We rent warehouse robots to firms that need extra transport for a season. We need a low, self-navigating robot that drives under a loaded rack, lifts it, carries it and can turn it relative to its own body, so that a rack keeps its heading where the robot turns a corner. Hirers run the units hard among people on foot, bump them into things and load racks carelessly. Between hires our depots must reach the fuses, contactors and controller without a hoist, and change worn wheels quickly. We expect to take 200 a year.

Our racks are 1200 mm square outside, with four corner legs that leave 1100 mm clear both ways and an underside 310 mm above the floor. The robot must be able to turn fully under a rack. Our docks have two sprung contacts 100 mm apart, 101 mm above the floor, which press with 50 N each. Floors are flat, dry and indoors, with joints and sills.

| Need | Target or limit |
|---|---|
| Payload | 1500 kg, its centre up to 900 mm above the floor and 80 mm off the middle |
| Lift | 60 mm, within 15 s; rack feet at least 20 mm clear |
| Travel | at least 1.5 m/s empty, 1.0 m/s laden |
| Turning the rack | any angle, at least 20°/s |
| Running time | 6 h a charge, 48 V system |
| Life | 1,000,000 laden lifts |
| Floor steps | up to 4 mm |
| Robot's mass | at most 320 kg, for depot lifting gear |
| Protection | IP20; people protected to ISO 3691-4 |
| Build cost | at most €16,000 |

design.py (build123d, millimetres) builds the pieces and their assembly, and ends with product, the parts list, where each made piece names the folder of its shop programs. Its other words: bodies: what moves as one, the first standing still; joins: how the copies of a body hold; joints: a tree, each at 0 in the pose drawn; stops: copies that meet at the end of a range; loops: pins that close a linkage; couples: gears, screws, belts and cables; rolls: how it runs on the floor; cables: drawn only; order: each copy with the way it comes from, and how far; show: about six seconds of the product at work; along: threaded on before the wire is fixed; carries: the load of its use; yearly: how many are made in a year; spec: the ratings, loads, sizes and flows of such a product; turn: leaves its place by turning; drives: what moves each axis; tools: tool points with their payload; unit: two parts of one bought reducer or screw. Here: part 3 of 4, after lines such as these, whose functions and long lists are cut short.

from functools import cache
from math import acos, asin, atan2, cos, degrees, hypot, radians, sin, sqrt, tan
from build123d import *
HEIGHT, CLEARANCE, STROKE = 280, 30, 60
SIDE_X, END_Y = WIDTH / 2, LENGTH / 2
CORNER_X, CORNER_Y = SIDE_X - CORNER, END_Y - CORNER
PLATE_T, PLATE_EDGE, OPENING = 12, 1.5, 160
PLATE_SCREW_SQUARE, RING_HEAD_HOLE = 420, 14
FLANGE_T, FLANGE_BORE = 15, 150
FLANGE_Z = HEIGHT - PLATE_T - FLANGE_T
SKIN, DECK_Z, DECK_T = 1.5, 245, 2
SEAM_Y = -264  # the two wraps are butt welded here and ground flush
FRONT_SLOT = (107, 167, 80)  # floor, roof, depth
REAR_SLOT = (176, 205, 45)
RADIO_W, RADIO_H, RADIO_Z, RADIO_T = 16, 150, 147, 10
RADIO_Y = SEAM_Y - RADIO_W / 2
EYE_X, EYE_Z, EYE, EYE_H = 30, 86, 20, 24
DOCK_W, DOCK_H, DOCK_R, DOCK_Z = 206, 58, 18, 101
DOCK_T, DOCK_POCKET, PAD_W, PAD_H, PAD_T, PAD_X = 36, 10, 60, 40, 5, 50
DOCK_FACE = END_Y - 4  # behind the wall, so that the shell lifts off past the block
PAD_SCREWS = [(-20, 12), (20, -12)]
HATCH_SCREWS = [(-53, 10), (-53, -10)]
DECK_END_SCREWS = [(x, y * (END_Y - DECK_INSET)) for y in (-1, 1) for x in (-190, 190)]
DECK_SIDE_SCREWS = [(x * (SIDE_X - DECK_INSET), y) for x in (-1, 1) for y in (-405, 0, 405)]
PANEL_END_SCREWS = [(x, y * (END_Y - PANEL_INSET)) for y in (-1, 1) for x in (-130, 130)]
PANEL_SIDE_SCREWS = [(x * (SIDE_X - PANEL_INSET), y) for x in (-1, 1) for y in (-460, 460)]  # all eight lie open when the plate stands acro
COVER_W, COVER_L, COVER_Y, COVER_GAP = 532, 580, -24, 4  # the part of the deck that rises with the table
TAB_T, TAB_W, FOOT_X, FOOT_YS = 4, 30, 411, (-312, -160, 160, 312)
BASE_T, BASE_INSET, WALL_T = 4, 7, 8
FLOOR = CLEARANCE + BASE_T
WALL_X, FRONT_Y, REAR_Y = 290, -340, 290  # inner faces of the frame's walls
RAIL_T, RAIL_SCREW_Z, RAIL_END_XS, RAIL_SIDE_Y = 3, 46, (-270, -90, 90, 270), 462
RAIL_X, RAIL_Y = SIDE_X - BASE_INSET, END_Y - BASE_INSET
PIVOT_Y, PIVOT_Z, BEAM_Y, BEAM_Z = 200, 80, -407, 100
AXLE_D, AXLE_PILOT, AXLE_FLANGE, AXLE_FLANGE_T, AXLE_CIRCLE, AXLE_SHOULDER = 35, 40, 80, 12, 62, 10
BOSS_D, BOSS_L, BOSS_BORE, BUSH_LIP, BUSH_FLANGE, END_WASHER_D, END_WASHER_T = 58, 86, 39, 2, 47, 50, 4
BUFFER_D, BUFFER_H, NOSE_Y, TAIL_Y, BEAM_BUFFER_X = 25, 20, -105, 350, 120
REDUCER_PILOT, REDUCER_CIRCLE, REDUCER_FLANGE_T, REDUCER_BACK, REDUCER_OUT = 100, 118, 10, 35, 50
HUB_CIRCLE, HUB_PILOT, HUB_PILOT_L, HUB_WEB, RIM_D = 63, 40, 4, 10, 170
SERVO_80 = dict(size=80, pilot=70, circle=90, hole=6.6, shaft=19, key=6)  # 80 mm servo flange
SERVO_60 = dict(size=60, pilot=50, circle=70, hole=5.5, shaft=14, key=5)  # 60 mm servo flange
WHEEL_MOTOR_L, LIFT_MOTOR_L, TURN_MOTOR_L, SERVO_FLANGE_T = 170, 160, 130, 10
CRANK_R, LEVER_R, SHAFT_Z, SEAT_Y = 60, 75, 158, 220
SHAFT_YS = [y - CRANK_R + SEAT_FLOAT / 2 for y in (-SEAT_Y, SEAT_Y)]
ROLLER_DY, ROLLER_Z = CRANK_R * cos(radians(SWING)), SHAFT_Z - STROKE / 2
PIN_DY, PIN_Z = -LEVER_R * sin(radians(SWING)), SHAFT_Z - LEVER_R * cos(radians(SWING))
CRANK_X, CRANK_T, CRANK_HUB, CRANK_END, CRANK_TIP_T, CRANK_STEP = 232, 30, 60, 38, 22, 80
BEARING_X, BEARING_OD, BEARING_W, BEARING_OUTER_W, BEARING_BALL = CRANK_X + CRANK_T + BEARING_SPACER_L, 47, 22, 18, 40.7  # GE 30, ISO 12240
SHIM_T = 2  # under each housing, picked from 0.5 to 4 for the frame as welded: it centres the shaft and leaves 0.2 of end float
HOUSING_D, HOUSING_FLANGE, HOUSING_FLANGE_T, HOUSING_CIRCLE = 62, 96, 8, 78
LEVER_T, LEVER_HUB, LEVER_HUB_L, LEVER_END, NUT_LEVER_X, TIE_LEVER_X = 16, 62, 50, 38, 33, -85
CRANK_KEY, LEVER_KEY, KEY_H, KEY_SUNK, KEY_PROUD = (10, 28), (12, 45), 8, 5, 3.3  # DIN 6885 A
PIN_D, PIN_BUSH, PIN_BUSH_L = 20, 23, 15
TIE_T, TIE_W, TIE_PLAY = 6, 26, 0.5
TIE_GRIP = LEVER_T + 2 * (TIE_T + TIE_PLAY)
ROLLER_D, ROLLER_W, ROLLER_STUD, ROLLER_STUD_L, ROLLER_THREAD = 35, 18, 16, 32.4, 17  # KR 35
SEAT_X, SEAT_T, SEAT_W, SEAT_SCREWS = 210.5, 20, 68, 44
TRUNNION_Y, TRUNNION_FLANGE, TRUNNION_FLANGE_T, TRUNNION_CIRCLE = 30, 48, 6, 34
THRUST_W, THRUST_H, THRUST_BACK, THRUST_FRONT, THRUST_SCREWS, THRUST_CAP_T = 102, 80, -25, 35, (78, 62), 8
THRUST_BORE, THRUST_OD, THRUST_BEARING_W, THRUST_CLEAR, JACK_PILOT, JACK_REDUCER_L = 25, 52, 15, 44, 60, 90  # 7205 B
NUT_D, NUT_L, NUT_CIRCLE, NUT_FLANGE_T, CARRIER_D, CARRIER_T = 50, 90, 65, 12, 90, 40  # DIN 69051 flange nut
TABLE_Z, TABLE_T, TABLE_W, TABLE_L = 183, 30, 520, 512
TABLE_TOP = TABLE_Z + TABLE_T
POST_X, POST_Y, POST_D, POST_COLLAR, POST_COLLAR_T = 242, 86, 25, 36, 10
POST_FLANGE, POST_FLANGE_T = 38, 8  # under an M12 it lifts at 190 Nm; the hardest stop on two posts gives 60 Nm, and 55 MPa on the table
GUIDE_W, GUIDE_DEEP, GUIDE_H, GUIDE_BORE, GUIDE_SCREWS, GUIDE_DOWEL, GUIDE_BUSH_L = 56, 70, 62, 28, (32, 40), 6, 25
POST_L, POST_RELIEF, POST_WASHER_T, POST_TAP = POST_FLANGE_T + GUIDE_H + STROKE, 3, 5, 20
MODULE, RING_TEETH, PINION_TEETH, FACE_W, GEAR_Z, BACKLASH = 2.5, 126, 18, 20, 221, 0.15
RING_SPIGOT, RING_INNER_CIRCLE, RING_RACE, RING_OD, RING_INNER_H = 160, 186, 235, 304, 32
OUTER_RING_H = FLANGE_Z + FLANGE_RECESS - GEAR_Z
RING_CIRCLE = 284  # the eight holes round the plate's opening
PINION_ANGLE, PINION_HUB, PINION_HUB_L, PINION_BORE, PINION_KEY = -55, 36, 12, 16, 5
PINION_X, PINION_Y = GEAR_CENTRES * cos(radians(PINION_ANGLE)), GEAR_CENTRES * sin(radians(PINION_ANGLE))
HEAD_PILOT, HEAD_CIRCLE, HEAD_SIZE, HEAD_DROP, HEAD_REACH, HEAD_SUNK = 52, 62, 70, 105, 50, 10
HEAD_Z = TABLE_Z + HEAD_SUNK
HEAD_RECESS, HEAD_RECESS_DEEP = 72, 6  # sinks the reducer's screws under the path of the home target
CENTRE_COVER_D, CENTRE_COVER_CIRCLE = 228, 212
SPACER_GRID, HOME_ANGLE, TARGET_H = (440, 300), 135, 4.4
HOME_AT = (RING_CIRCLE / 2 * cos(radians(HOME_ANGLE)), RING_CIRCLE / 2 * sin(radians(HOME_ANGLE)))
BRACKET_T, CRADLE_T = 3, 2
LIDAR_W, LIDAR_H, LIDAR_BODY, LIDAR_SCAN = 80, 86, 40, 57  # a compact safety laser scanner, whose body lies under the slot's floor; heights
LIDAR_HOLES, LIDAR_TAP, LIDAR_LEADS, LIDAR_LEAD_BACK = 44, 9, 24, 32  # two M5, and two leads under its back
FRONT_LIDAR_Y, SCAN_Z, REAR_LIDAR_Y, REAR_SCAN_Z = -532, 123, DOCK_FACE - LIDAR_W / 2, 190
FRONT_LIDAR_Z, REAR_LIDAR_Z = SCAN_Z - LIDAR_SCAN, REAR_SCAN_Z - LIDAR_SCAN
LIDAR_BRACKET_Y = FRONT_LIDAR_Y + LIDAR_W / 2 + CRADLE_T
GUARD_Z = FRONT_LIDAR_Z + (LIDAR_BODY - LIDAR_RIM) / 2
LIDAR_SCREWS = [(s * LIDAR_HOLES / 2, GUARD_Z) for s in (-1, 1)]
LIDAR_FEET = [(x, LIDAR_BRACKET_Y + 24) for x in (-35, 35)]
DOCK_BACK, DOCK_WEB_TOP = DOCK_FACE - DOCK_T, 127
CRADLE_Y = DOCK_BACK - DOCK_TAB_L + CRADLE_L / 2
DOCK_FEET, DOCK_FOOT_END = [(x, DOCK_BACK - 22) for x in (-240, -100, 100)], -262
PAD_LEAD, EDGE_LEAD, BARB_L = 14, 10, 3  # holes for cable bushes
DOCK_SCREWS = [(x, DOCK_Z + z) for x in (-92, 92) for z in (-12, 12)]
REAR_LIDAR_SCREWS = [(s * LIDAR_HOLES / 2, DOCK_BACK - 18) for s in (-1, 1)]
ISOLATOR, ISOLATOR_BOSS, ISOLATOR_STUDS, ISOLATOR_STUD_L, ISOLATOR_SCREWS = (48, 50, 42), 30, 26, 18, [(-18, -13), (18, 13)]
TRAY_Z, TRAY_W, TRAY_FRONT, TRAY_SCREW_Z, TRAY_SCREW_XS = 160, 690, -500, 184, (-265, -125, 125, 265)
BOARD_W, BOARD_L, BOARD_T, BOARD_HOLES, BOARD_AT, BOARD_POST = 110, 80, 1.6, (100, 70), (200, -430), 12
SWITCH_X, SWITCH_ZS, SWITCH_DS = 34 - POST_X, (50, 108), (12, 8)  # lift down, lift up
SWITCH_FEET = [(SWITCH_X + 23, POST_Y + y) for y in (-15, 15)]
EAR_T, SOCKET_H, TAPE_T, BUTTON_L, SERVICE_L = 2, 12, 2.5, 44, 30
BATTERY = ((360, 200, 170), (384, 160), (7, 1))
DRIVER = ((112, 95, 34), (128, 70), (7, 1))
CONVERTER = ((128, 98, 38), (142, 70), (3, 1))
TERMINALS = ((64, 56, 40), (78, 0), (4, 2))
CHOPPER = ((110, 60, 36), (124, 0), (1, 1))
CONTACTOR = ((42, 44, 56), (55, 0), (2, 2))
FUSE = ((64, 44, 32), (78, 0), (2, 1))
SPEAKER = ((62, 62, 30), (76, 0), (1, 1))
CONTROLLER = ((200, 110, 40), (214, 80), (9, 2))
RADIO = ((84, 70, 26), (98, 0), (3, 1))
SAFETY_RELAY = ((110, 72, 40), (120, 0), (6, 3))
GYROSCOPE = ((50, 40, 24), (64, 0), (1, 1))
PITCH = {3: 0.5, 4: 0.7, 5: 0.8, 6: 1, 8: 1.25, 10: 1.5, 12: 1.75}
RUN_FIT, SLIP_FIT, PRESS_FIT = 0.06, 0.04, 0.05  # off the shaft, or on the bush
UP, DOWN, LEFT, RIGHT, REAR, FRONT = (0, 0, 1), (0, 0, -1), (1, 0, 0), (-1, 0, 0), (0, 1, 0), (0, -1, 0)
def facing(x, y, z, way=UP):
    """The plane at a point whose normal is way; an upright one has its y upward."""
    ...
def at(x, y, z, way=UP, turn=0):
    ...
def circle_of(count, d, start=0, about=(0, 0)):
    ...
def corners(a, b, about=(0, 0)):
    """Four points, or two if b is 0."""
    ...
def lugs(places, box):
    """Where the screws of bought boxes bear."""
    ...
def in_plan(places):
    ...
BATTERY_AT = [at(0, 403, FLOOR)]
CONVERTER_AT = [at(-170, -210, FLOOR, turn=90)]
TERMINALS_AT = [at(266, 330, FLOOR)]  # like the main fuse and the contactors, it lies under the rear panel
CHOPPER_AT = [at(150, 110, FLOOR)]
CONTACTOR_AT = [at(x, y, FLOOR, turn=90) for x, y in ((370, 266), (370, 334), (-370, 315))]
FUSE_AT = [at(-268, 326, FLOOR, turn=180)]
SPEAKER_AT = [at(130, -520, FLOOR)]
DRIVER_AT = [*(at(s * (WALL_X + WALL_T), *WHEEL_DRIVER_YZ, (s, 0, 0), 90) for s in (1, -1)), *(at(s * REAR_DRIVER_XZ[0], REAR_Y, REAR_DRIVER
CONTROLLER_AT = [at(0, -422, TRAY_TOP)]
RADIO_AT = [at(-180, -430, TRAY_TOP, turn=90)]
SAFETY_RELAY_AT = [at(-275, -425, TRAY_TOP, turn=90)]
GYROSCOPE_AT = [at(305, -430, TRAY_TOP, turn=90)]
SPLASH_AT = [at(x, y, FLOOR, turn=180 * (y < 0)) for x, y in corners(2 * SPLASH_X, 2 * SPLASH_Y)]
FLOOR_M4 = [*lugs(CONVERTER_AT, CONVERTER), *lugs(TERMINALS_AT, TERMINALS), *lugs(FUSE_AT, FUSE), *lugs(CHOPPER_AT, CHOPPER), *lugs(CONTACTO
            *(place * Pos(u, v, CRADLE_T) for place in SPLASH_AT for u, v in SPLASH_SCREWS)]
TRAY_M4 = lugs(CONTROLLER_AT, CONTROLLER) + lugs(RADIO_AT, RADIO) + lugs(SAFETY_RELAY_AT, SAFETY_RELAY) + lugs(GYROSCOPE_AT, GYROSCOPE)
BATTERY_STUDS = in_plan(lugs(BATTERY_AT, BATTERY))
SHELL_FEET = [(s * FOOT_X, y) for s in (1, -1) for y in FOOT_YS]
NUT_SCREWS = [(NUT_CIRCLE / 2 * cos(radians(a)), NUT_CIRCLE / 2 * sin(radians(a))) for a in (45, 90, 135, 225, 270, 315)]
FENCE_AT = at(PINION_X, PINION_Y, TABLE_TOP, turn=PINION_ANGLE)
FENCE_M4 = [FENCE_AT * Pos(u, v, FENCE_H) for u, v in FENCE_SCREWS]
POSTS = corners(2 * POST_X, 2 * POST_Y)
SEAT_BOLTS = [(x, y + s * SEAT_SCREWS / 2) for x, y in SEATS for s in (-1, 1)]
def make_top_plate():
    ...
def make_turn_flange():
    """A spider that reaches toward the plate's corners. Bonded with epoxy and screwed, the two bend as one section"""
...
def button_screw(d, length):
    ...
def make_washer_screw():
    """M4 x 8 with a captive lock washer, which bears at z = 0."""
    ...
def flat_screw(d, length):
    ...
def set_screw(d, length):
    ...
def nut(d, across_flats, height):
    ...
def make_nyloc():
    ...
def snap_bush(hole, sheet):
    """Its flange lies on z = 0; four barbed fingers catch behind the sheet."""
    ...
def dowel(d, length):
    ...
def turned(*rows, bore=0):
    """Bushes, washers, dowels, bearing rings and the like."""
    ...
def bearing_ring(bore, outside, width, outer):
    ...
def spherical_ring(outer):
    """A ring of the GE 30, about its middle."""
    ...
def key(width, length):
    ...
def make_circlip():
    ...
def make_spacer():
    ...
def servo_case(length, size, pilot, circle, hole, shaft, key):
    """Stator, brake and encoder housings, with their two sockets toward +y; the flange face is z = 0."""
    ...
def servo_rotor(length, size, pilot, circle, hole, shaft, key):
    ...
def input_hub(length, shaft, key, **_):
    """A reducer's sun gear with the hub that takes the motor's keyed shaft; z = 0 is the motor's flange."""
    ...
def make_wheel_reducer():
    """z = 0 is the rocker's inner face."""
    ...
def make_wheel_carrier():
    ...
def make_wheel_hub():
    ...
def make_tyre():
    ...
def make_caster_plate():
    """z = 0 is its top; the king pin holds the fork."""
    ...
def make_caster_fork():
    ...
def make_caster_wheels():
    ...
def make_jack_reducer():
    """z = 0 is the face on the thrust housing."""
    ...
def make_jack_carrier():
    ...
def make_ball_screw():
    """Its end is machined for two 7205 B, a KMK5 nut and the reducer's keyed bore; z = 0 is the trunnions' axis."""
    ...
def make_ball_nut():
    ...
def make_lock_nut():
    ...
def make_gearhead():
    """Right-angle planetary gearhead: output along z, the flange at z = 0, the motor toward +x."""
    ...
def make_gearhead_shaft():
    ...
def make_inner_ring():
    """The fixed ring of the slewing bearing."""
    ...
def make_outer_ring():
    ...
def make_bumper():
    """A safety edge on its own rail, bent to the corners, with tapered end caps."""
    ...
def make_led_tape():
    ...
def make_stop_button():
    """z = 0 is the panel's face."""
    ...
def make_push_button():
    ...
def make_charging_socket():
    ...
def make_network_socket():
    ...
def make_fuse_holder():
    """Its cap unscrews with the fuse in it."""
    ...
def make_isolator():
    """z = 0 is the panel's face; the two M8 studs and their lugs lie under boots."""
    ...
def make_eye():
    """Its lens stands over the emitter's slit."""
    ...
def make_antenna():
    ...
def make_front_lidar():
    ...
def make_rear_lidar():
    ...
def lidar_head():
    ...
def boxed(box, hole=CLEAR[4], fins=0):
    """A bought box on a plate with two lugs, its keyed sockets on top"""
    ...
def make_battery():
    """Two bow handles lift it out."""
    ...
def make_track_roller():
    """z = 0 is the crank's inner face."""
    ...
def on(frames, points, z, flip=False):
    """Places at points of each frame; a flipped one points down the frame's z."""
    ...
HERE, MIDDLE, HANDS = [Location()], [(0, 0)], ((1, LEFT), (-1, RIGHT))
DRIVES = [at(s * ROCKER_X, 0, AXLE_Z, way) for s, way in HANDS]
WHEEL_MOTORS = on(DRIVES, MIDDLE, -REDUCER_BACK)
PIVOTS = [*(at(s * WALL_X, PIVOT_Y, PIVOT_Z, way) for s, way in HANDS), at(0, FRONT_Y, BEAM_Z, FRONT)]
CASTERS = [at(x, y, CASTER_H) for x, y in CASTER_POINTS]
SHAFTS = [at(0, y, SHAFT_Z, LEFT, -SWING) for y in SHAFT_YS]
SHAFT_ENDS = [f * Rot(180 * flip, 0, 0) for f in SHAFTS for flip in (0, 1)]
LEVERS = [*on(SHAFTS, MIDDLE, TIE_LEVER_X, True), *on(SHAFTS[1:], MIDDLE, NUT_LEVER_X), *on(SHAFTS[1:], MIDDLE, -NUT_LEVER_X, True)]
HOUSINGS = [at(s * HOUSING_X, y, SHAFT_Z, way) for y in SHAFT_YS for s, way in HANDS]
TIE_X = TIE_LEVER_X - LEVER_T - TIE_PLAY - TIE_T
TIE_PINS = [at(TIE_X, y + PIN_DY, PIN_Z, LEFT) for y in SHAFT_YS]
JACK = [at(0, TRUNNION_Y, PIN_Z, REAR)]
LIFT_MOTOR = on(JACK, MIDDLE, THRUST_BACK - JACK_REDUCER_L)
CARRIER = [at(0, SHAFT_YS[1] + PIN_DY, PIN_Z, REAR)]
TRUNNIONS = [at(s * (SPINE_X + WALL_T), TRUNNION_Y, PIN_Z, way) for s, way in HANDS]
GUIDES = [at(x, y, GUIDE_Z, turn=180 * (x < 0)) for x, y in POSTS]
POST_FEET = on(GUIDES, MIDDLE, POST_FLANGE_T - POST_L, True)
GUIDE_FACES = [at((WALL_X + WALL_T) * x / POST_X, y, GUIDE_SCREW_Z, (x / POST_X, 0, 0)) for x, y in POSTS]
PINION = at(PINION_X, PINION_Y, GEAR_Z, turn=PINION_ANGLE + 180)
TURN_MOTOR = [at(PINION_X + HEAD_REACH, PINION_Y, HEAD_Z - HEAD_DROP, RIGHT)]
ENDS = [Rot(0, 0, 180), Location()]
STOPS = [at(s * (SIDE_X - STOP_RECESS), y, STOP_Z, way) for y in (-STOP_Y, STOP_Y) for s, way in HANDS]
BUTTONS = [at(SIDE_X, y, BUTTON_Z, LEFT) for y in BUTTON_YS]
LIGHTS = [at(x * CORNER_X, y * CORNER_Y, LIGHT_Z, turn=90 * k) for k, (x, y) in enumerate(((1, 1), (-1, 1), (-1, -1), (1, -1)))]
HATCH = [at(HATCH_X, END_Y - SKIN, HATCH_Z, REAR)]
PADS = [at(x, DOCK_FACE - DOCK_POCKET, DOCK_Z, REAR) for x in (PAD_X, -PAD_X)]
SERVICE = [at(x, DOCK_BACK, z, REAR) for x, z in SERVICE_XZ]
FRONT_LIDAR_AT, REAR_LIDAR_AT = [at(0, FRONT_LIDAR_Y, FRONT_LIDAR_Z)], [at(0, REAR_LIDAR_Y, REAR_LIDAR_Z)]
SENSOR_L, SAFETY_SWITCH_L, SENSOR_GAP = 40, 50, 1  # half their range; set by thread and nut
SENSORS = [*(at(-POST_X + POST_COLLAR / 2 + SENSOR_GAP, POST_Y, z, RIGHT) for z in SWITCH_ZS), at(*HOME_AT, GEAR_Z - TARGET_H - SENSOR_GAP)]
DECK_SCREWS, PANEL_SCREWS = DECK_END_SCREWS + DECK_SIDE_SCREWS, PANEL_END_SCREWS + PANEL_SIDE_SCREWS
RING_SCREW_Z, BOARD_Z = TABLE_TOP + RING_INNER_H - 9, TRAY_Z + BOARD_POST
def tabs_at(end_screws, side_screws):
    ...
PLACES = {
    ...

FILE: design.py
    "Lever set screw": [f * at(0, LEVER_HUB / 2, LEVER_HUB_L / 2, REAR) for f in LEVERS],
    "Pin bush": [*on(LEVERS, [(0, -LEVER_R)], (LEVER_T - PIN_BUSH_L) / 2), *(at(s * (THRUST_W / 2 - PIN_BUSH_L), TRUNNION_Y, PIN_Z, way) for s, way in HANDS)],
    "Track roller": on(SHAFT_ENDS, [(CRANK_R, 0)], CRANK_X),
    "Roller nut": on(SHAFT_ENDS, [(CRANK_R, 0)], CRANK_X + CRANK_TIP_T),
    "Bearing spacer": on(SHAFT_ENDS, MIDDLE, CRANK_X + CRANK_T),
    "Shim": on(HOUSINGS, MIDDLE, -SHIM_T),
    "Shaft bearing": on(SHAFT_ENDS, MIDDLE, BEARING_X + BEARING_W / 2),
    "Housing screw": on(HOUSINGS, circle_of(4, HOUSING_CIRCLE, 45), HOUSING_FLANGE_T),

    "Tie bar": [at(x, sum(SHAFT_YS) / 2 + PIN_DY, PIN_Z, LEFT) for x in (TIE_X, TIE_LEVER_X + TIE_PLAY)],
    "Circlip": on(TIE_PINS, MIDDLE, TIE_GRIP + 0.25),
    "Thrust bearing": [p for k in (1, 2) for p in on(JACK, MIDDLE, THRUST_FRONT - k * THRUST_BEARING_W)],
    "Thrust screw": on(JACK, corners(*THRUST_SCREWS), THRUST_FRONT + THRUST_CAP_T),
    "Nut screw": on(CARRIER, NUT_SCREWS, -CARRIER_T / 2 - NUT_FLANGE_T, True),
    "Trunnion screw": on(TRUNNIONS, circle_of(3, TRUNNION_CIRCLE, -90), TRUNNION_FLANGE_T),
    "Lift seat": [at(s * (SEAT_X + SEAT_T / 2), y, ROLLER_Z, LEFT) for y in (-SEAT_Y, SEAT_Y) for s in (1, -1)],
    "Seat dowel": [at(s * (SEAT_X + SEAT_T / 2), y, TABLE_Z - 11) for y in (-SEAT_Y, SEAT_Y) for s in (1, -1)],
    "Seat screw": on(HERE, SEAT_BOLTS, TABLE_TOP),
    "Guide bush": on(GUIDES, MIDDLE, -GUIDE_BUSH_L),
    "Guide dowel": on(GUIDE_FACES, corners(GUIDE_SCREWS[0], 0), -2 * WALL_T),
    "Guide screw": on(GUIDE_FACES, corners(*GUIDE_SCREWS), 0),
    "Guide post": on(GUIDES, MIDDLE, POST_FLANGE_T),
    "Post collar": POST_FEET,
    "Collar screw": on(POST_FEET, MIDDLE, POST_COLLAR_T),
    "Post washer": on(HERE, POSTS, TABLE_TOP),
    "Post screw": on(HERE, POSTS, TABLE_TOP + POST_WASHER_T),
    "Gearhead screw": on(HERE, circle_of(4, HEAD_CIRCLE, 45, (PINION_X, PINION_Y)), TABLE_TOP - HEAD_RECESS_DEEP),
    "Turn motor screw": on(TURN_MOTOR, circle_of(4, SERVO_60["circle"], 45), -SERVO_FLANGE_T, True),
    "Pinion set screw": [PINION * at(0, PINION_HUB / 2, -PINION_HUB_L / 2, REAR)],
    "Guard screw": FENCE_M4,
    "Inner ring screw": on(HERE, circle_of(8, RING_INNER_CIRCLE, 22.5), RING_SCREW_Z),
    "Outer ring screw": on(HERE, circle_of(8, RING_CIRCLE), FLANGE_Z + FLANGE_T),
    "Home target": [at(*HOME_AT, GEAR_Z, DOWN)],
    "Centre cover screw": on(HERE, circle_of(4, CENTRE_COVER_CIRCLE), TABLE_TOP + RING_INNER_H + DECK_T),
    "Plate screw": on(HERE, corners(PLATE_SCREW_SQUARE, PLATE_SCREW_SQUARE), HEIGHT),
    "Spacer": on(HERE, corners(*SPACER_GRID), TABLE_TOP),
    "Lift cover screw": on(HERE, corners(*SPACER_GRID), DECK_Z),
    "Deck tab": tabs_at(DECK_END_SCREWS, DECK_SIDE_SCREWS),
    "Deck screw": on(HERE, DECK_SCREWS, DECK_Z),
    "Panel tab": tabs_at(PANEL_END_SCREWS, PANEL_SIDE_SCREWS),
    "Panel screw": on(HERE, PANEL_SCREWS, DECK_Z),
    "Shell foot": [at(x, y, FLOOR, turn=180 * (x < 0)) for x, y in SHELL_FEET],
    "Shell screw": on(HERE, SHELL_FEET, FLOOR + TAB_T),
    "Pad lead bush": [at(x, DOCK_BACK - BRACKET_T, DOCK_Z, FRONT) for x in (PAD_X, -PAD_X)],
    "Edge lead bush": [e * at(0, RAIL_Y - RAIL_T, RAIL_SCREW_Z, FRONT) for e in ENDS],
    "Hatch screw": on(HATCH, HATCH_SCREWS, SKIN),
    "Pad screw": on(PADS, PAD_SCREWS, PAD_T),
    "Block screw": [at(x, DOCK_BACK - BRACKET_T, z, FRONT) for x, z in DOCK_SCREWS],
    "Isolator screw": on(SERVICE[1:2], ISOLATOR_SCREWS, 0),
    "Panel nut": on(SERVICE[:1], MIDDLE, -BRACKET_T, True) + on(STOPS, MIDDLE, -BRACKET_T, True) + on(BUTTONS, MIDDLE, -SKIN, True),
    "Bracket screw": on(HERE, LIDAR_FEET + DOCK_FEET + SWITCH_FEET, FLOOR + BRACKET_T),
    "Lidar screw": [*(at(x, LIDAR_BRACKET_Y + BRACKET_T, z, REAR) for x, z in LIDAR_SCREWS), *(at(x, y, REAR_LIDAR_Z - CRADLE_T - BRACKET_T, DOWN) for x, y in REAR_LIDAR_SCREWS)],
    "Proximity switch": SENSORS[1:],
    "Switch nut": [at(SWITCH_X + BRACKET_T, POST_Y, SWITCH_ZS[1], LEFT), at(*HOME_AT, TABLE_Z, DOWN)],
    "Thin nut": [at(SWITCH_X + BRACKET_T, POST_Y, SWITCH_ZS[0], LEFT), *on(SERVICE[2:], MIDDLE, -BRACKET_T, True)],
    "Battery stud": on(HERE, BATTERY_STUDS, CLEARANCE),
    "Battery nut": lugs(BATTERY_AT, BATTERY),
    "Driver screw": lugs(DRIVER_AT, DRIVER),
    "Floor screw": FLOOR_M4,
    "Tray screw": [at(x, FRONT_Y - WALL_T - BRACKET_T, TRAY_SCREW_Z, FRONT) for x in TRAY_SCREW_XS],
    "Clinch nut": on(HERE, in_plan(TRAY_M4), TRAY_Z, True),
    "Box screw": TRAY_M4,
    "Standoff": on(HERE, corners(*BOARD_HOLES, BOARD_AT), TRAY_Z),
    "Board screw": on(HERE, corners(*BOARD_HOLES, BOARD_AT), BOARD_Z + BOARD_T),
}


def each(name, piece):
    return [place * piece for place in PLACES[name]]


def all_at(places, piece):
    return [place * piece for place in places]


if __name__ == "__main__":
    assembly = Compound(children=[
        at(0, 0, CLEARANCE) * make_base_plate(),  # Base plate-1
        *each("Side wall", make_side_wall()),  # Side wall
        at(0, FRONT_Y, 0, FRONT) * make_front_wall(),  # Front wall-1
        at(0, REAR_Y + WALL_T, 0, FRONT) * make_rear_wall(),  # Rear wall-1
        *each("Spine", make_spine()),  # Spine
        *each("Rib", make_rib()),  # Rib
        *each("Battery stud", turned((6, 0, 16))),  # Battery stud
        *all_at(ENDS, make_bumper_rail()),  # Bumper rail
        *all_at(ENDS, make_bumper()),  # Bumper
        *each("Bumper screw", button_screw(5, 10)),  # Bumper screw
        *each("Edge lead bush", snap_bush(EDGE_LEAD, RAIL_T)),  # Edge lead bush
        *each("Buffer", turned((6, -BASE_T, 0), (BUFFER_D, 0, BUFFER_H))),  # Buffer
        *all_at(PIVOTS, make_stub_axle()),  # Stub axle
        *each("Axle screw", cap_screw(8, 20)),  # Axle screw
        *each("Pivot boss", make_pivot_boss()),  # Pivot boss
        *each("Pivot bush", turned((BUSH_FLANGE, -BUSH_LIP, 0), (BOSS_BORE + PRESS_FIT, 0, 24), bore=AXLE_D)),  # Pivot bush
        *each("End washer", make_end_washer()),  # End washer
        *each("End screw", cap_screw(10, 20)),  # End screw
        *each("Rocker plate", make_rocker_plate()),  # Rocker plate
        *each("Beam plate", make_beam_plate()),  # Beam plate
        at(0, BEAM_Y, 0, FRONT) * make_beam_cap(),  # Beam cap-1
        at(0, BEAM_Y, 0, FRONT) * make_beam_belly(),  # Beam belly-1
        *all_at(CASTERS, make_caster_shelf()),  # Caster shelf
        *all_at(CASTERS, make_caster_plate()),  # Caster plate
        *all_at(CASTERS, make_caster_fork()),  # Caster fork
        *each("Caster wheels", make_caster_wheels()),  # Caster wheels
        *each("Caster screw", cap_screw(8, 20)),  # Caster screw
        *all_at(DRIVES, make_wheel_reducer()),  # Wheel reducer
        *all_at(DRIVES, make_wheel_carrier()),  # Wheel reducer output
        *all_at(WHEEL_MOTORS, input_hub(60, **SERVO_80)),  # Wheel reducer sun
        *each("Reducer screw", cap_screw(8, 20)),  # Reducer screw
        *all_at(WHEEL_MOTORS, servo_case(WHEEL_MOTOR_L, **SERVO_80)),  # Wheel motor
        *all_at(WHEEL_MOTORS, servo_rotor(WHEEL_MOTOR_L, **SERVO_80)),  # Wheel motor rotor
        *each("Motor screw", cap_screw(6, 20)),  # Motor screw
        *each("Wheel hub", make_wheel_hub()),  # Wheel hub
        *each("Wheel hub", make_tyre()),  # Tyre
        *each("Wheel screw", cap_screw(8, 25)),  # Wheel screw
        *all_at(SPLASH_AT, make_splash_guard()),  # Splash guard
        *all_at(SHAFTS, make_crankshaft()),  # Crankshaft
        *each("Crank", make_crank()),  # Crank
        *each("Crank key", key(*CRANK_KEY)),  # Crank key
        *all_at(LEVERS, make_lever()),  # Lever
        *each("Lever key", key(*LEVER_KEY)),  # Lever key
        *each("Lever set screw", set_screw(8, 8)),  # Lever set screw
        *each("Pin bush", turned((PIN_BUSH + PRESS_FIT, 0, PIN_BUSH_L), bore=PIN_D)),  # Pin bush
        *each("Track roller", make_track_roller()),  # Track roller
        *each("Roller nut", nut(ROLLER_STUD, 24, 8)),  # Roller nut
        *each("Bearing spacer", make_bearing_spacer()),  # Bearing spacer
        *each("Shaft bearing", spherical_ring(False)),  # Shaft bearing inner
        *each("Shaft bearing", spherical_ring(True)),  # Shaft bearing outer
        *all_at(HOUSINGS, make_bearing_housing()),  # Bearing housing
        *each("Shim", make_shim()),  # Shim
        *each("Housing screw", cap_screw(8, 20)),  # Housing screw
        *each("Tie bar", make_tie_bar()),  # Tie bar
        *all_at(TIE_PINS, make_tie_pin()),  # Tie pin
        *each("Circlip", make_circlip()),  # Circlip
        *all_at(JACK, make_thrust_housing()),  # Thrust housing
        *all_at(on(JACK, MIDDLE, THRUST_FRONT), make_thrust_cap()),  # Thrust cap
        *each("Thrust bearing", bearing_ring(THRUST_BORE, THRUST_OD, THRUST_BEARING_W, False)),  # Thrust bearing inner
        *each("Thrust bearing", bearing_ring(THRUST_BORE, THRUST_OD, THRUST_BEARING_W, True)),  # Thrust bearing outer
        *all_at(on(JACK, MIDDLE, THRUST_FRONT - 2 * THRUST_BEARING_W, True), make_lock_nut()),  # Lock nut
        *each("Thrust screw", cap_screw(6, 80)),  # Thrust screw
        *all_at(JACK, make_ball_screw()),  # Ball screw
        *all_at(on(CARRIER, MIDDLE, -CARRIER_T / 2), make_ball_nut()),  # Ball nut
        *all_at(CARRIER, make_nut_carrier()),  # Nut carrier
        *each("Nut screw", cap_screw(8, 25)),  # Nut screw
        *all_at(on(JACK, MIDDLE, THRUST_BACK), make_jack_reducer()),  # Lift reducer
        *all_at(on(JACK, MIDDLE, THRUST_BACK), make_jack_carrier()),  # Lift reducer output
        *all_at(LIFT_MOTOR, input_hub(59, **SERVO_80)),  # Lift reducer sun
        *all_at(LIFT_MOTOR, servo_case(LIFT_MOTOR_L, **SERVO_80)),  # Lift motor
        *all_at(LIFT_MOTOR, servo_rotor(LIFT_MOTOR_L, **SERVO_80)),  # Lift motor rotor
        *all_at(TRUNNIONS, make_trunnion()),  # Trunnion
        *each("Trunnion screw", cap_screw(6, 14)),  # Trunnion screw
        *each("Lift seat", make_lift_seat()),  # Lift seat
        *each("Seat dowel", dowel(8, 20)),  # Seat dowel
        *each("Seat screw", cap_screw(10, 45)),  # Seat screw
        *all_at(GUIDES, make_guide_block()),  # Guide block
        *each("Guide bush", turned((GUIDE_BORE + PRESS_FIT, 0, GUIDE_BUSH_L), bore=POST_D)),  # Guide bush
        *each("Guide dowel", dowel(GUIDE_DOWEL, 2 * WALL_T)),  # Guide dowel
        *each("Guide screw", cap_screw(8, 20)),  # Guide screw
        *each("Guide post", make_guide_post()),  # Guide post
        *each("Post collar", make_post_collar()),  # Post collar
        *each("Collar screw", flat_screw(10, 25)),  # Collar screw
        *each("Post washer", turned((35, 0, POST_WASHER_T), bore=13)),  # Post washer
        *each("Post screw", cap_screw(12, 50)),  # Post screw
        at(0, 0, TABLE_Z) * make_lift_table(),  # Lift table-1
        at(PINION_X, PINION_Y, HEAD_Z) * make_gearhead(),  # Turn reducer-1
        PINION * Pos(0, 0, HEAD_Z - GEAR_Z) * make_gearhead_shaft(),  # Turn reducer output-1
        *all_at(TURN_MOTOR, input_hub(HEAD_REACH + 5, **SERVO_60)),  # Turn reducer sun
        *each("Gearhead screw", cap_screw(5, 25)),  # Gearhead screw
        *all_at(TURN_MOTOR, servo_case(TURN_MOTOR_L, **SERVO_60)),  # Turn motor
        *all_at(TURN_MOTOR, servo_rotor(TURN_MOTOR_L, **SERVO_60)),  # Turn motor rotor
        *each("Turn motor screw", cap_screw(5, 20)),  # Turn motor screw
        PINION * make_pinion(),  # Pinion-1
        *each("Pinion set screw", set_screw(5, 8)),  # Pinion set screw
        FENCE_AT * make_pinion_guard(),  # Pinion guard-1
        *each("Guard screw", cap_screw(4, 30)),  # Guard screw
        at(0, 0, TABLE_TOP) * make_inner_ring(),  # Slewing ring inner-1
        at(0, 0, GEAR_Z) * make_outer_ring(),  # Slewing ring outer-1
        *each("Home target", button_screw(8, 10)),  # Home target
        *each("Inner ring screw", cap_screw(8, 40)),  # Inner ring screw
        *each("Outer ring screw", cap_screw(8, 30)),  # Outer ring screw
        at(0, 0, TABLE_TOP + RING_INNER_H) * make_centre_cover(),  # Centre cover-1
        *each("Centre cover screw", button_screw(4, 8)),  # Centre cover screw
        *each("Spacer", make_spacer()),  # Spacer
        at(0, COVER_Y, DECK_Z) * make_lift_cover(),  # Lift cover-1
        *each("Lift cover screw", button_screw(5, 10)),  # Lift cover screw
        at(0, 0, FLANGE_Z) * make_turn_flange(),  # Turn flange-1
        at(0, 0, HEIGHT - PLATE_T) * make_top_plate(),  # Top plate-1
        *each("Plate screw", flat_screw(10, 25)),  # Plate screw
        Location() * make_front_wrap(),  # Front wrap-1
        Location() * make_rear_wrap(),  # Rear wrap-1
        ENDS[0] * make_front_channel(),  # Front channel-1
        ENDS[1] * make_rear_channel(),  # Rear channel-1
        Location() * make_front_apron(),  # Front apron-1
        Location() * make_rear_apron(),  # Rear apron-1
        at(0, 0, FRONT_SLOT[0] - SKIN / 2, DOWN) * make_front_left_floor(),  # Front left floor-1
        at(0, 0, FRONT_SLOT[0] - SKIN / 2, UP, 180) * make_front_right_floor(),  # Front right floor-1
        at(0, 0, REAR_SLOT[0] - SKIN / 2) * make_rear_left_floor(),  # Rear left floor-1
        at(0, 0, REAR_SLOT[0] - SKIN / 2, DOWN, 180) * make_rear_right_floor(),  # Rear right floor-1
        *each("Deck tab", make_deck_tab()),  # Deck tab
        *each("Panel tab", make_panel_tab()),  # Panel tab
        *each("Shell foot", make_shell_foot()),  # Shell foot
        *each("Shell screw", button_screw(4, 8)),  # Shell screw
        at(0, 0, DECK_Z - DECK_T) * make_deck(),  # Deck-1
        *each("Deck screw", button_screw(4, 6)),  # Deck screw
        at(0, 0, DECK_Z - DECK_T) * make_front_panel(),  # Front panel-1
        at(0, 0, DECK_Z - DECK_T) * make_rear_panel(),  # Rear panel-1
        *each("Panel screw", button_screw(4, 6)),  # Panel screw
        *all_at(STOPS, make_stop_bracket()),  # Stop bracket
        *all_at(STOPS, make_stop_button()),  # Stop button
        BUTTONS[0] * make_push_button(),  # Start button-1
        BUTTONS[1] * make_push_button(),  # Reset button-1
        BUTTONS[2] * make_push_button(),  # Brake release button-1
        *all_at(LIGHTS, make_light_diffuser()),  # Light diffuser
        *all_at(LIGHTS, make_led_tape()),  # LED tape
        at(SIDE_X - SKIN, RADIO_Y, RADIO_Z, LEFT) * make_radio_window(),  # Radio window-1
        at(SIDE_X - SKIN - RADIO_T, RADIO_Y, RADIO_Z, RIGHT) * make_antenna(),  # Antenna-1
        at(EYE_X, SKIN - END_Y, EYE_Z, FRONT) * make_eye(),  # Floor-level sensor-1
        *all_at(on(HATCH, MIDDLE, -TAB_T), make_hatch_frame()),  # Hatch frame
        *all_at(HATCH, make_hatch()),  # Hatch
        *each("Hatch screw", button_screw(3, 6)),  # Hatch screw
        at(0, DOCK_BACK, FLOOR) * make_dock_bracket(),  # Dock bracket-1
        at(0, DOCK_FACE, DOCK_Z, REAR) * make_charging_block(),  # Charging block-1
        *all_at(PADS, make_charging_pad()),  # Charging pad
        *each("Pad screw", flat_screw(4, 16)),  # Pad screw
        *each("Pad lead bush", snap_bush(PAD_LEAD, BRACKET_T)),  # Pad lead bush
        *each("Block screw", cap_screw(5, 16)),  # Block screw
        SERVICE[0] * make_charging_socket(),  # Charging socket-1
        SERVICE[1] * make_isolator(),  # Isolator-1
        *each("Isolator screw", cap_screw(4, 10)),  # Isolator screw
        SERVICE[2] * make_network_socket(),  # Network socket-1
        SERVICE[3] * make_fuse_holder(),  # Control fuse-1
        *each("Panel nut", turned((28, 0, 6), bore=22)),  # Panel nut
        at(0, LIDAR_BRACKET_Y, FLOOR) * make_lidar_bracket(),  # Lidar bracket-1
        at(SWITCH_X, POST_Y, FLOOR) * make_switch_bracket(),  # Switch bracket-1
        *each("Bracket screw", make_washer_screw()),  # Bracket screw
        at(0, LIDAR_BRACKET_Y - CRADLE_T, GUARD_Z, FRONT) * make_lidar_guard(),  # Lidar guard-1
        *all_at(FRONT_LIDAR_AT, make_front_lidar()),  # Front lidar
        *all_at(FRONT_LIDAR_AT, lidar_head()),  # Front lidar window
        at(0, CRADLE_Y, REAR_LIDAR_Z) * make_lidar_cradle(),  # Lidar cradle-1
        *all_at(REAR_LIDAR_AT, make_rear_lidar()),  # Rear lidar
        *all_at(REAR_LIDAR_AT, lidar_head()),  # Rear lidar window
        *each("Lidar screw", cap_screw(5, 12)),  # Lidar screw
        SENSORS[0] * turned((SWITCH_DS[0], -SAFETY_SWITCH_L, 0)),  # Lift safety switch-1
        *each("Thin nut", nut(12, 17, 4)),  # Thin nut
        *each("Proximity switch", turned((SWITCH_DS[1], -SENSOR_L, 0))),  # Proximity switch
        *each("Switch nut", nut(8, 13, 4)),  # Switch nut
        *all_at(BATTERY_AT, make_battery()),  # Battery
        *each("Battery nut", make_nyloc()),  # Battery nut
        *all_at(DRIVER_AT, boxed(DRIVER, fins=9)),  # Servo driver
        *each("Driver screw", cap_screw(4, 8)),  # Driver screw
        *all_at(CONVERTER_AT, boxed(CONVERTER, fins=9)),  # Converter
        *all_at(TERMINALS_AT, boxed(TERMINALS)),  # Terminal block
        *all_at(CHOPPER_AT, boxed(CHOPPER, fins=9)),  # Brake chopper
        *all_at(CONTACTOR_AT, boxed(CONTACTOR)),  # Contactor
        *all_at(FUSE_AT, boxed(FUSE)),  # Fuse
        *all_at(SPEAKER_AT, boxed(SPEAKER)),  # Speaker
        *each("Floor screw", button_screw(4, 6)),  # Floor screw
        at(0, 0, TRAY_Z) * make_tray(),  # Tray-1
        *each("Tray screw", cap_screw(5, 10)),  # Tray screw
        *each("Clinch nut", turned((5.4, -0.9, 0), (7.9, 0, 2), bore=4)),  # Clinch nut
        *all_at(CONTROLLER_AT, boxed(CONTROLLER, fins=15)),  # Controller

        *all_at(RADIO_AT, boxed(RADIO)),  # Radio
        *all_at(SAFETY_RELAY_AT, boxed(SAFETY_RELAY)),  # Safety relay
        *all_at(GYROSCOPE_AT, boxed(GYROSCOPE)),  # Gyroscope
        *each("Box screw", button_screw(4, 8)),  # Box screw
        *each("Standoff", turned((4.2, 0, BOARD_POST), bore=3)),  # Standoff
        at(*BOARD_AT, BOARD_Z) * make_board(),  # Distribution board-1
        *each("Board screw", button_screw(3, 6)),  # Board screw
    ])


# ---------------------------------------------------------------- the product
def made(name, material, finish, **more):
    return {name: {"folder": name.lower().replace(" ", "_"), "material": material, "finish": finish, **more}}


def bought(name, finish, grams, *threads, **more):
    return {"bought": name, "finish": finish, "grams": grams, **({"threads": [t for group in threads for t in group]} if threads else {}), **more}


def threads(points, d, depth, plane=Plane.XY, male=False, pitch=None):
    """Threads that run from points of a plane against its normal."""
    return [{"male": male, "d": d, "pitch": pitch or PITCH[d], "from": list(plane.from_local_coords((u, v, 0))), "to": list(plane.from_local_coords((u, v, -depth)))} for u, v in points]


def motor_threads(plane, servo):
    return threads(circle_of(4, servo["circle"], 45), round(servo["hole"] - 0.6), 13, plane)


def named(name, *numbers):
    """Copies of a piece: those numbered, or all."""
    return [f"{name}-{k}" for k in numbers or range(1, len(PLACES[name]) + 1)]


def batch(k, size):
    """The numbers of the k-th batch of copies."""
    return range((k - 1) * size + 1, k * size + 1)


def first(*names):
    return [f"{name}-1" for name in names]


def nth(k, *names):
    return [f"{name}-{k}" for name in names]


def put(copies, way=UP, travel=300):
    return {"put": copies, "from": list(way), "travel": travel}


def axis_of(place):
    return tuple(round(c, 6) for c in Plane(place).z_dir)


def drive_in(name, *numbers, travel=30, back=False):
    """Steps for screws, nuts and bushes, each along its own axis."""
    ways = {}
    for k in numbers or range(1, len(PLACES[name]) + 1):
        ways.setdefault(tuple(-c if back else c for c in axis_of(PLACES[name][k - 1])), []).append(f"{name}-{k}")
    return [put(copies, way, travel) for way, copies in ways.items()]


def group(name, *steps):
    return {"group": name, "steps": [{"put": steps[0]}, *steps[1:]]}


def members(steps):
    return [c for step in steps for c in (members(step["steps"]) if "group" in step else step["put"]) if c[0] != "@"]


def hinge(name, parent, place, span=None, moves=None, **more):
    return {"name": name, "type": "hinge", "on": parent, "moves": moves or name, "at": list(place.position), "axis": list(axis_of(place)), **({"range": list(span)} if span else {}), **more}


S235, S355, DC01, C45, CRMO = "mild steel S235", "structural steel S355", "steel DC01", "steel C45", "alloy steel 42CrMo4"
AL_PLATE, AL_SHEET = "aluminium 6061-T6", "aluminium 5052-H32"
SHELL_GREY, FRAME_BLACK, TEAL, ZINC, BLACKENED = "#4c5358 paint", "#26282b paint", "#2f9a94 paint", "zinc steel", "blackened steel"
WHEEL_SERVO = "servo motor 48 V 1 kW, 3.2 Nm to 3000 rpm, 4000 rpm at most, flange 80, with 24 V brake of 3.2 Nm and safety encoder"
LIFT_SERVO = "servo motor 48 V 750 W, 2.4 Nm, 3000 rpm, flange 80, with 24 V brake of 3.2 Nm and absolute encoder"
TURN_SERVO = "servo motor 48 V 400 W, 1.27 Nm, 3000 rpm, flange 60, with 24 V brake and 17-bit encoder"
WHEEL_GEAR = "planetary wheel reducer 25:1, two stages, flange output on tapered roller bearings, lip seal"
LIFT_GEAR = "planetary reducer 20:1, two stages, size 80, keyed hollow output 18"
TURN_GEAR = "right-angle planetary reducer 70:1, size 70, 38 Nm, keyed shaft 16"
SLEWING = "four-point slewing bearing, 126 outer teeth module 2.5, sealed and greased"
BALL_SCREW = "ball screw 32 x 10, dynamic rating 40 kN, with flange nut DIN 69051, wipers and long-term lubricator"
CASTER = "twin-wheel swivel caster 75, polyurethane, 500 kg, trail 35, plate 100 x 85"
WHEEL = "drive wheel 200 x 50, polyurethane on iron, 700 kg"
SAFETY_SCANNER = "safety laser scanner 24 V 6 W, 80 x 80 x 86, type 3 (IEC 61496-3), PL d, 270 degrees, protective field 3 m, resolution 70 mm, response 80 ms, field-select inputs, two OSSD outputs, Ethernet"
NAV_LIDAR, OBSTACLE_LIDAR = SAFETY_SCANNER + ", navigation data to 20 m", SAFETY_SCANNER + ", warning field 5 m"
SHAFT_BEARING = "spherical plain bearing GE 30 UK-2RS, 30 x 47 x 22, PTFE fabric, sealed, 65 kN"
THRUST_BEARING = "angular contact ball bearing 7205 B-2RS, matched for tandem"  # both outer rings' wide faces lie toward the motor, where the load pushes
M22, M12 = dict(d=22, pitch=1.5), dict(d=12, pitch=1)
# All screws in running gear, lift and turn go in with medium threadlocker.
SCREWS = {
    "ISO4762 M4x8": ("Driver screw",), "ISO4762 M4x10": ("Isolator screw",), "ISO4762 M4x30": ("Guard screw",), "ISO4762 M5x10": ("Tray screw",), "ISO4762 M5x12": ("Lidar screw",), "ISO4762 M5x16": ("Block screw",), "ISO4762 M5x20": ("Turn motor screw",),
    "ISO4762 M5x25": ("Gearhead screw",), "ISO4762 M6x14": ("Trunnion screw",), "ISO4762 M6x20": ("Motor screw",), "ISO4762 M6x80": ("Thrust screw",),
    "ISO4762 M8x20": ("Reducer screw", "Guide screw", "Housing screw", "Axle screw", "Caster screw"), "ISO4762 M8x25": ("Wheel screw", "Nut screw"),
    "ISO4762 M8x40": ("Inner ring screw",), "ISO4762 M10x20": ("End screw",), "ISO4762 M10x45": ("Seat screw",), "ISO4762 M12x50": ("Post screw",), "ISO10642 M10x25": ("Collar screw",),
    "ISO7380 M3x6": ("Hatch screw", "Board screw"), "ISO7380 M4x6": ("Floor screw", "Panel screw"), "ISO7380 M4x8": ("Centre cover screw", "Box screw", "Shell screw"),
    "ISO7380 M5x10": ("Bumper screw", "Lift cover screw"), "ISO7380 M8x10": ("Home target",),
    "ISO4026 M8x8": ("Lever set screw",), "ISO4026 M5x8": ("Pinion set screw",), "ISO4035 M16x1.5": ("Roller nut",),
    "ISO4035 M8x1": ("Switch nut",), "ISO2338 8x20": ("Seat dowel",), "ISO2338 6x16": ("Guide dowel",), "CLINCH M4": ("Clinch nut",), "STANDOFF M3x12": ("Standoff",),
    "STUD M6x16": ("Battery stud",), "ISO7040 M6": ("Battery nut",),
}
PIECES = {
    **made("Top plate", AL_PLATE, "#18181a paint"), **made("Turn flange", AL_PLATE, "aluminium"), **made("Lift table", AL_PLATE, "aluminium"),
    **made("Deck", AL_SHEET, SHELL_GREY), **made("Front panel", AL_SHEET, SHELL_GREY), **made("Rear panel", AL_SHEET, SHELL_GREY), **made("Lift cover", AL_SHEET, SHELL_GREY), **made("Centre cover", AL_SHEET, "#26282b paint"),
    **made("Front wrap", DC01, SHELL_GREY), **made("Rear wrap", DC01, SHELL_GREY), **made("Front channel", DC01, SHELL_GREY), **made("Rear channel", DC01, SHELL_GREY),
    **made("Front apron", DC01, SHELL_GREY), **made("Rear apron", DC01, SHELL_GREY),
    **made("Front left floor", DC01, SHELL_GREY), **made("Front right floor", DC01, SHELL_GREY), **made("Rear left floor", DC01, SHELL_GREY), **made("Rear right floor", DC01, SHELL_GREY),
    **made("Deck tab", S235, SHELL_GREY), **made("Panel tab", S235, SHELL_GREY), **made("Shell foot", S235, SHELL_GREY), **made("Stop bracket", S235, SHELL_GREY),
    **made("Hatch", DC01, SHELL_GREY), **made("Hatch frame", S235, SHELL_GREY),
    **made("Light diffuser", "acrylic", "#19e3dc plastic"), **made("Radio window", "ABS", "#454b50 plastic"),
    **made("Charging block", "acetal (POM)", "black plastic"), **made("Charging pad", "copper", "copper"), **made("Pinion guard", "acetal (POM)", "black plastic"),
    **made("Base plate", S355, FRAME_BLACK), **made("Side wall", S355, FRAME_BLACK), **made("Front wall", S355, FRAME_BLACK), **made("Rear wall", S355, FRAME_BLACK),
    **made("Spine", S355, FRAME_BLACK), **made("Rib", S355, FRAME_BLACK), **made("Bumper rail", S235, FRAME_BLACK),
    **made("Rocker plate", S355, FRAME_BLACK), **made("Beam plate", S355, FRAME_BLACK), **made("Beam cap", S355, FRAME_BLACK), **made("Beam belly", S355, FRAME_BLACK),
    **made("Caster shelf", S355, FRAME_BLACK), **made("Pivot boss", S355, FRAME_BLACK),
    **made("Stub axle", CRMO, BLACKENED), **made("End washer", S235, ZINC), **made("Splash guard", AL_SHEET, "aluminium"),
    **made("Crankshaft", CRMO, BLACKENED), **made("Crank", CRMO, BLACKENED), **made("Lever", CRMO, BLACKENED), **made("Bearing housing", AL_PLATE, "aluminium"),
    **made("Shim", S235, ZINC), **made("Bearing spacer", S355, ZINC), **made("Post collar", S235, ZINC), **made("Tie bar", S355, ZINC), **made("Tie pin", CRMO, BLACKENED), **made("Trunnion", CRMO, BLACKENED),
    **made("Thrust housing", AL_PLATE, "aluminium"), **made("Thrust cap", S355, ZINC), **made("Nut carrier", CRMO, BLACKENED),
    **made("Lift seat", "case-hardening steel 16MnCr5", BLACKENED), **made("Guide block", AL_PLATE, "aluminium"), **made("Guide post", C45, "steel"), **made("Pinion", CRMO, BLACKENED),
    **made("Lidar bracket", S235, TEAL), **made("Lidar guard", AL_SHEET, TEAL), **made("Lidar cradle", AL_SHEET, TEAL), **made("Dock bracket", S235, FRAME_BLACK), **made("Switch bracket", S235, ZINC), **made("Tray", AL_SHEET, "aluminium"),
    **made("Distribution board", "FR4", "green plastic"),
    **{name: {"bought": size} for size, names in SCREWS.items() for name in names},
    "Plate screw": {"bought": "ISO10642 M10x25", "finish": BLACKENED},
    "Deck screw": {"bought": "ISO7380 M4x6", "finish": "stainless steel"}, "Pad screw": {"bought": "ISO10642 M4x16", "finish": "stainless steel"},
    "Outer ring screw": {"bought": "ISO4762 M8x30", "finish": BLACKENED},
    "Bracket screw": bought("button head screw M4 x 8 with captive lock washer", ZINC, 1.5, threads(MIDDLE, 4, 7, male=True)),
    "Bumper": bought("pressure-sensitive safety edge 30 x 22 on aluminium rail, bent to the corners, two-wire", "#1b1b1c plastic", 700,
                     threads([(x, RAIL_SCREW_Z) for x in RAIL_END_XS], 5, 9, facing(0, RAIL_Y, 0, FRONT)), *(threads(MIDDLE, 5, 9, facing(-s * RAIL_X, RAIL_SIDE_Y, RAIL_SCREW_Z, way)) for s, way in HANDS)),
    "Buffer": bought("rubber buffer 25 x 20, its M6 stud cut flush", "black rubber", 20, threads(MIDDLE, 6, BASE_T, male=True)),
    "Pivot bush": bought("flanged plain bush 35 x 39 x 26, PTFE-lined bronze", "bronze", 55, material="phosphor bronze"),
    "Pin bush": bought("plain bush 20 x 23 x 15, PTFE-lined bronze", "bronze", 12, material="phosphor bronze"),
    "Guide bush": bought("plain bush 25 x 28 x 25, PTFE-lined bronze", "bronze", 24, material="phosphor bronze"),
    "Caster plate": bought(CASTER, ZINC, 700),
    "Caster fork": bought(CASTER, ZINC, 750),
    "Caster wheels": bought(CASTER, "#2a2a2a plastic", 850),
    "Wheel hub": bought(WHEEL, "dark grey paint", 2300, material="cast iron"),
    "Tyre": bought(WHEEL, "#c9b24a plastic", 520, material="TPU"),
    "Wheel reducer": bought(WHEEL_GEAR, "black paint", 2700, motor_threads(facing(0, 0, -REDUCER_BACK, DOWN), SERVO_80)),
    "Wheel reducer output": bought(WHEEL_GEAR, "steel", 1500, threads(circle_of(6, HUB_CIRCLE), 8, 18, Plane.XY.offset(REDUCER_OUT))),
    "Wheel reducer sun": bought(WHEEL_GEAR, "steel", 120),
    "Wheel motor": bought(WHEEL_SERVO, "black paint", 2900), "Wheel motor rotor": bought(WHEEL_SERVO, "steel", 1000),
    "Lift motor": bought(LIFT_SERVO, "black paint", 2500), "Lift motor rotor": bought(LIFT_SERVO, "steel", 900),
    "Turn motor": bought(TURN_SERVO, "black paint", 1300), "Turn motor rotor": bought(TURN_SERVO, "steel", 400),
    "Lift reducer": bought(LIFT_GEAR, "aluminium", 1600, motor_threads(facing(0, 0, -JACK_REDUCER_L, DOWN), SERVO_80), threads(corners(*THRUST_SCREWS), 6, 16)),
    "Lift reducer output": bought(LIFT_GEAR, "steel", 380), "Lift reducer sun": bought(LIFT_GEAR, "steel", 120),
    "Turn reducer": bought(TURN_GEAR, "aluminium", 1700, motor_threads(facing(HEAD_REACH, 0, -HEAD_DROP, LEFT), SERVO_60), threads(circle_of(4, HEAD_CIRCLE, 45), 5, 13)),
    "Turn reducer output": bought(TURN_GEAR, "steel", 700), "Turn reducer sun": bought(TURN_GEAR, "steel", 100),
    "Slewing ring inner": bought(SLEWING, "steel", 6200, threads(circle_of(4, CENTRE_COVER_CIRCLE), 4, 9, Plane.XY.offset(RING_INNER_H))),
    "Slewing ring outer": bought(SLEWING, "steel", 8200, threads(circle_of(8, RING_CIRCLE), 8, OUTER_RING_H, Plane.XY.offset(OUTER_RING_H))),
    "Ball screw": bought(BALL_SCREW, "steel", 1400, threads(MIDDLE, THRUST_BORE, 9, Plane.XY.offset(5), True, 1.5)),
    "Ball nut": bought(BALL_SCREW, "steel", 950),
    "Lock nut": bought("self-locking bearing nut KMK5, M25 x 1.5", BLACKENED, 30, threads(MIDDLE, THRUST_BORE, 9, Plane.XY.offset(9), pitch=1.5)),
    "Shaft bearing inner": bought(SHAFT_BEARING, "steel", 80), "Shaft bearing outer": bought(SHAFT_BEARING, "steel", 75),
    "Thrust bearing inner": bought(THRUST_BEARING, "steel", 45), "Thrust bearing outer": bought(THRUST_BEARING, "steel", 85),
    "Track roller": bought("stud track roller KR 35 on needle bearing, sealed, stud M16 x 1.5", "steel", 170, threads(MIDDLE, ROLLER_STUD, ROLLER_THREAD, Plane.XY.offset(ROLLER_STUD_L), True, 1.5)),
    "Crank key": bought("parallel key DIN 6885 A 10 x 8 x 28, 42CrMo4", "steel", 16, material=CRMO), "Lever key": bought("parallel key DIN 6885 A 12 x 8 x 45, 42CrMo4", "steel", 31, material=CRMO),
    "Circlip": bought("circlip DIN 471 20 x 1.2", BLACKENED, 2, flexible=True),
    "Post washer": bought("hardened washer DIN 6340 M12, 35 x 5", BLACKENED, 32),
    "Spacer": bought("hexagon spacer M5 x 30, male and female", ZINC, 12, threads(MIDDLE, 5, 10, male=True), threads(MIDDLE, 5, 10, Plane.XY.offset(DECK_Z - DECK_T - TABLE_TOP))),
    "Stop button": bought("emergency stop button 24 V 3 A, two break contacts, twist release, 22 mm", "#e01818 plastic", 50, threads(MIDDLE, depth=16, male=True, **M22)),
    "Start button": bought("lit push button 24 V, green, two make contacts, 22 mm", "#4fe890 plastic", 30, threads(MIDDLE, depth=16, male=True, **M22)),
    "Reset button": bought("lit push button 24 V, yellow, 22 mm", "#dcd824 plastic", 30, threads(MIDDLE, depth=16, male=True, **M22)),
    "Brake release button": bought("lit push button 24 V, blue, 22 mm", "#2a62c4 plastic", 30, threads(MIDDLE, depth=16, male=True, **M22)),
    "Pad lead bush": bought("nylon snap-in grommet for a hole of 14", "black plastic", 1, material="nylon"), "Edge lead bush": bought("nylon snap-in grommet for a hole of 10", "black plastic", 1, material="nylon"),
    "Charging socket": bought("panel socket 60 V 25 A for manual charging, M22", "black plastic", 45, threads(MIDDLE, depth=30, male=True, **M22)),
    "Network socket": bought("panel socket for Ethernet, M12 x 1, X-coded", "black plastic", 20, threads(MIDDLE, depth=SERVICE_L, male=True, **M12)),
    "Control fuse": bought("panel fuse holder M12 x 1 with a ceramic fuse 5 x 20, 10 A, 150 V DC", "black plastic", 10, threads(MIDDLE, depth=SERVICE_L, male=True, **M12)),
    "Thin nut": bought("thin lock nut M12 x 1, 17 across flats", ZINC, 4, threads(MIDDLE, depth=4, plane=Plane.XY.offset(4), **M12)),
    "Isolator": bought("battery isolator switch 60 V 125 A, two M8 studs", "red plastic", 180, threads(ISOLATOR_SCREWS, 4, 10, Plane.XY.offset(-BRACKET_T))),
    "Panel nut": bought("panel ring nut M22 x 1.5", "black plastic", 3, threads(MIDDLE, depth=6, plane=Plane.XY.offset(6), **M22)),
    "LED tape": bought("self-adhesive RGB LED tape 24 V 2 W, 10 mm", "white plastic", 8),
    "Antenna": bought("self-adhesive Wi-Fi antenna 2.4 and 5 GHz", "black plastic", 10),
    "Floor-level sensor": bought("time-of-flight sensor 24 V 1 W for low obstacles", "#c4ccd8 plastic", 20),
    "Front lidar": bought(NAV_LIDAR, "aluminium", 480, threads([(x, z - FRONT_LIDAR_Z) for x, z in LIDAR_SCREWS], 5, LIDAR_TAP, facing(0, LIDAR_W / 2, 0, REAR))),
    "Front lidar window": bought(NAV_LIDAR, "black plastic", 120),
    "Rear lidar": bought(OBSTACLE_LIDAR, "aluminium", 480, threads([(x, REAR_LIDAR_Y - y) for x, y in REAR_LIDAR_SCREWS], 5, LIDAR_TAP, facing(0, 0, 0, DOWN))),
    "Rear lidar window": bought(OBSTACLE_LIDAR, "black plastic", 120),
    "Proximity switch": bought("inductive proximity switch M8 x 1, range 2 mm, 24 V, PNP", "stainless steel", 18, threads(MIDDLE, 8, SENSOR_L, male=True, pitch=1)),
    "Lift safety switch": bought("fail-safe inductive switch PL d, M12 x 1, range 2 mm, 24 V, two OSSD outputs", "stainless steel", 30, threads(MIDDLE, depth=SAFETY_SWITCH_L, male=True, **M12)),
    "Battery": bought("LiFePO4 battery pack 48 V 40 Ah, 100 A, 150 A for 10 s, with protection board (BMS), short-circuit cut-off, wake input, thermistors, a charge port fused at 30 A and two handles", "#27489a paint", 20000),
    "Servo driver": bought("servo driver 48 V, 30 A, 70 A peak, CAN, safe stop 1 and safe torque off, supply current limit, inrush limiter, brake and encoder outputs", "black paint", 450),
    "Converter": bought("DC-DC converter 48 V to 24 V, 200 W, current limited", "aluminium", 520),
    "Terminal block": bought("two-pole power distribution block 125 A, with branch fuses of 2 x 40 A and 2 x 10 A", "grey plastic", 240),
    "Brake chopper": bought("brake chopper 48 V, switching at 60 V, with resistor 0.7 ohm for 3 kJ and its own fuse", "aluminium", 380),
    "Contactor": bought("DC contactor 48 V 100 A, 24 V coil with diode, mirror contact", "black plastic", 190),
    "Fuse": bought("fuse box with a 100 A main fuse, 58 V", "black plastic", 120),
    "Speaker": bought("loudspeaker 8 ohm 5 W in its box", "black plastic", 90),
    "Controller": bought("SLAM navigation controller 24 V 20 W with CAN, Ethernet switch and digital I/O", "#2a2d31 paint", 1100),
    "Radio": bought("Wi-Fi roaming client 802.11ac, 24 V 4 W", "#2a2d31 paint", 180),
    "Safety relay": bought("configurable safety relay PL e 24 V 5 W with inputs for safety edges, OSSDs and contactor feedback, safe speed monitor, safe field-select outputs, delayed and signal outputs", "yellow plastic", 390),
    "Gyroscope": bought("gyroscope module 24 V 1 W, CAN", "orange paint", 60),
}

# Sub-assemblies, each built on the bench
SHELL_ON = {"Deck tab": [y < SEAM_Y for x, y in DECK_SCREWS], "Panel tab": [y < SEAM_Y for x, y in PANEL_SCREWS], "Shell foot": [y < SEAM_Y for x, y in SHELL_FEET], "Stop bracket": [p.position.Y < SEAM_Y for p in STOPS], "Light diffuser": [p.position.Y < SEAM_Y for p in LIGHTS]}
INWARD = [(-p.position.X / CORNER_X, -p.position.Y / CORNER_Y, 0) for p in LIGHTS]
SHELL = group(
    "shell", first("Front wrap"), put(first("Front apron"), FRONT, 30), put(first("Front channel"), REAR), put(first("Front left floor", "Front right floor"), DOWN, 90),
    put(first("Rear wrap"), REAR), put(first("Rear apron"), REAR, 30), put(first("Rear channel"), FRONT, 150), put(first("Rear left floor", "Rear right floor"), DOWN, 160),
    put(named("Deck tab") + named("Panel tab"), UP, 30), put(named("Shell foot"), DOWN, 30), put(named("Stop bracket", 1, 3), RIGHT, 50), put(named("Stop bracket", 2, 4), LEFT, 50), put(first("Hatch frame"), FRONT, 30),
    *(put(nth(k + 1, name), way, 110) for name in ("Light diffuser", "LED tape") for k, way in enumerate(INWARD)),
    put(first("Radio window"), RIGHT, 30), put(first("Antenna"), RIGHT, 30), put(first("Floor-level sensor"), REAR, 30),
    put(named("Stop button", 1, 3) + first("Start button", "Reset button", "Brake release button"), LEFT, 50), put(named("Stop button", 2, 4), RIGHT, 50), *drive_in("Panel nut", *range(2, 9), travel=45),
    put(first("Hatch"), REAR, 20), *drive_in("Hatch screw"))


def rocker(k, name, out, inward):
    return group(
        name, nth(k, "Rocker plate"), put(nth(k, "Pivot boss"), out, 100), put(nth(k, "Caster shelf"), DOWN, 30), *drive_in("Pivot bush", *batch(k, 2), back=True),
        put(nth(k, "Wheel reducer", "Wheel reducer output", "Wheel reducer sun"), inward, 80), *drive_in("Reducer screw", *batch(k, 6)),
        put(nth(k, "Wheel motor", "Wheel motor rotor"), inward, 50), *drive_in("Motor screw", *batch(k, 4)))


def crank_ends(k):
    """Cranks, rollers and bearings of shaft k."""
    keyway = axis_of(SHAFTS[0] * Rot(-90, 0, 0))
    return [step for n, out, inward in ((2 * k - 1, LEFT, RIGHT), (2 * k, RIGHT, LEFT)) for step in (
        put(nth(n, "Crank key"), keyway, 20), put(nth(n, "Crank"), out, 60), put(nth(n, "Track roller"), inward, 45), put(nth(n, "Roller nut"), out, 20),
        put(nth(n, "Bearing spacer"), out, 30), put(nth(n, "Shaft bearing inner", "Shaft bearing outer"), out, 30))]


def shaft_end(n, out, inward):
    """In the frame: the shimmed housing from outside, then the seat onto its roller, where the setting rod holds it."""
    return [group(f"housing {n}", nth(n, "Bearing housing"), put(nth(n, "Shim"), inward, 40)), put([f"@housing {n}"], out, 40),
            group(f"seat {n}", nth(n, "Lift seat"), put(nth(n, "Seat dowel"), UP, 30)), put([f"@seat {n}"], inward, 30)]


def lever_on(n, out):
    return [put(nth(n, "Lever key"), axis_of(SHAFTS[0] * Rot(-90, 0, 0)), 20), group(f"lever {n}", nth(n, "Lever"), *drive_in("Pin bush", n, back=True)), put([f"@lever {n}"], out, 280), *drive_in("Lever set screw", n)]
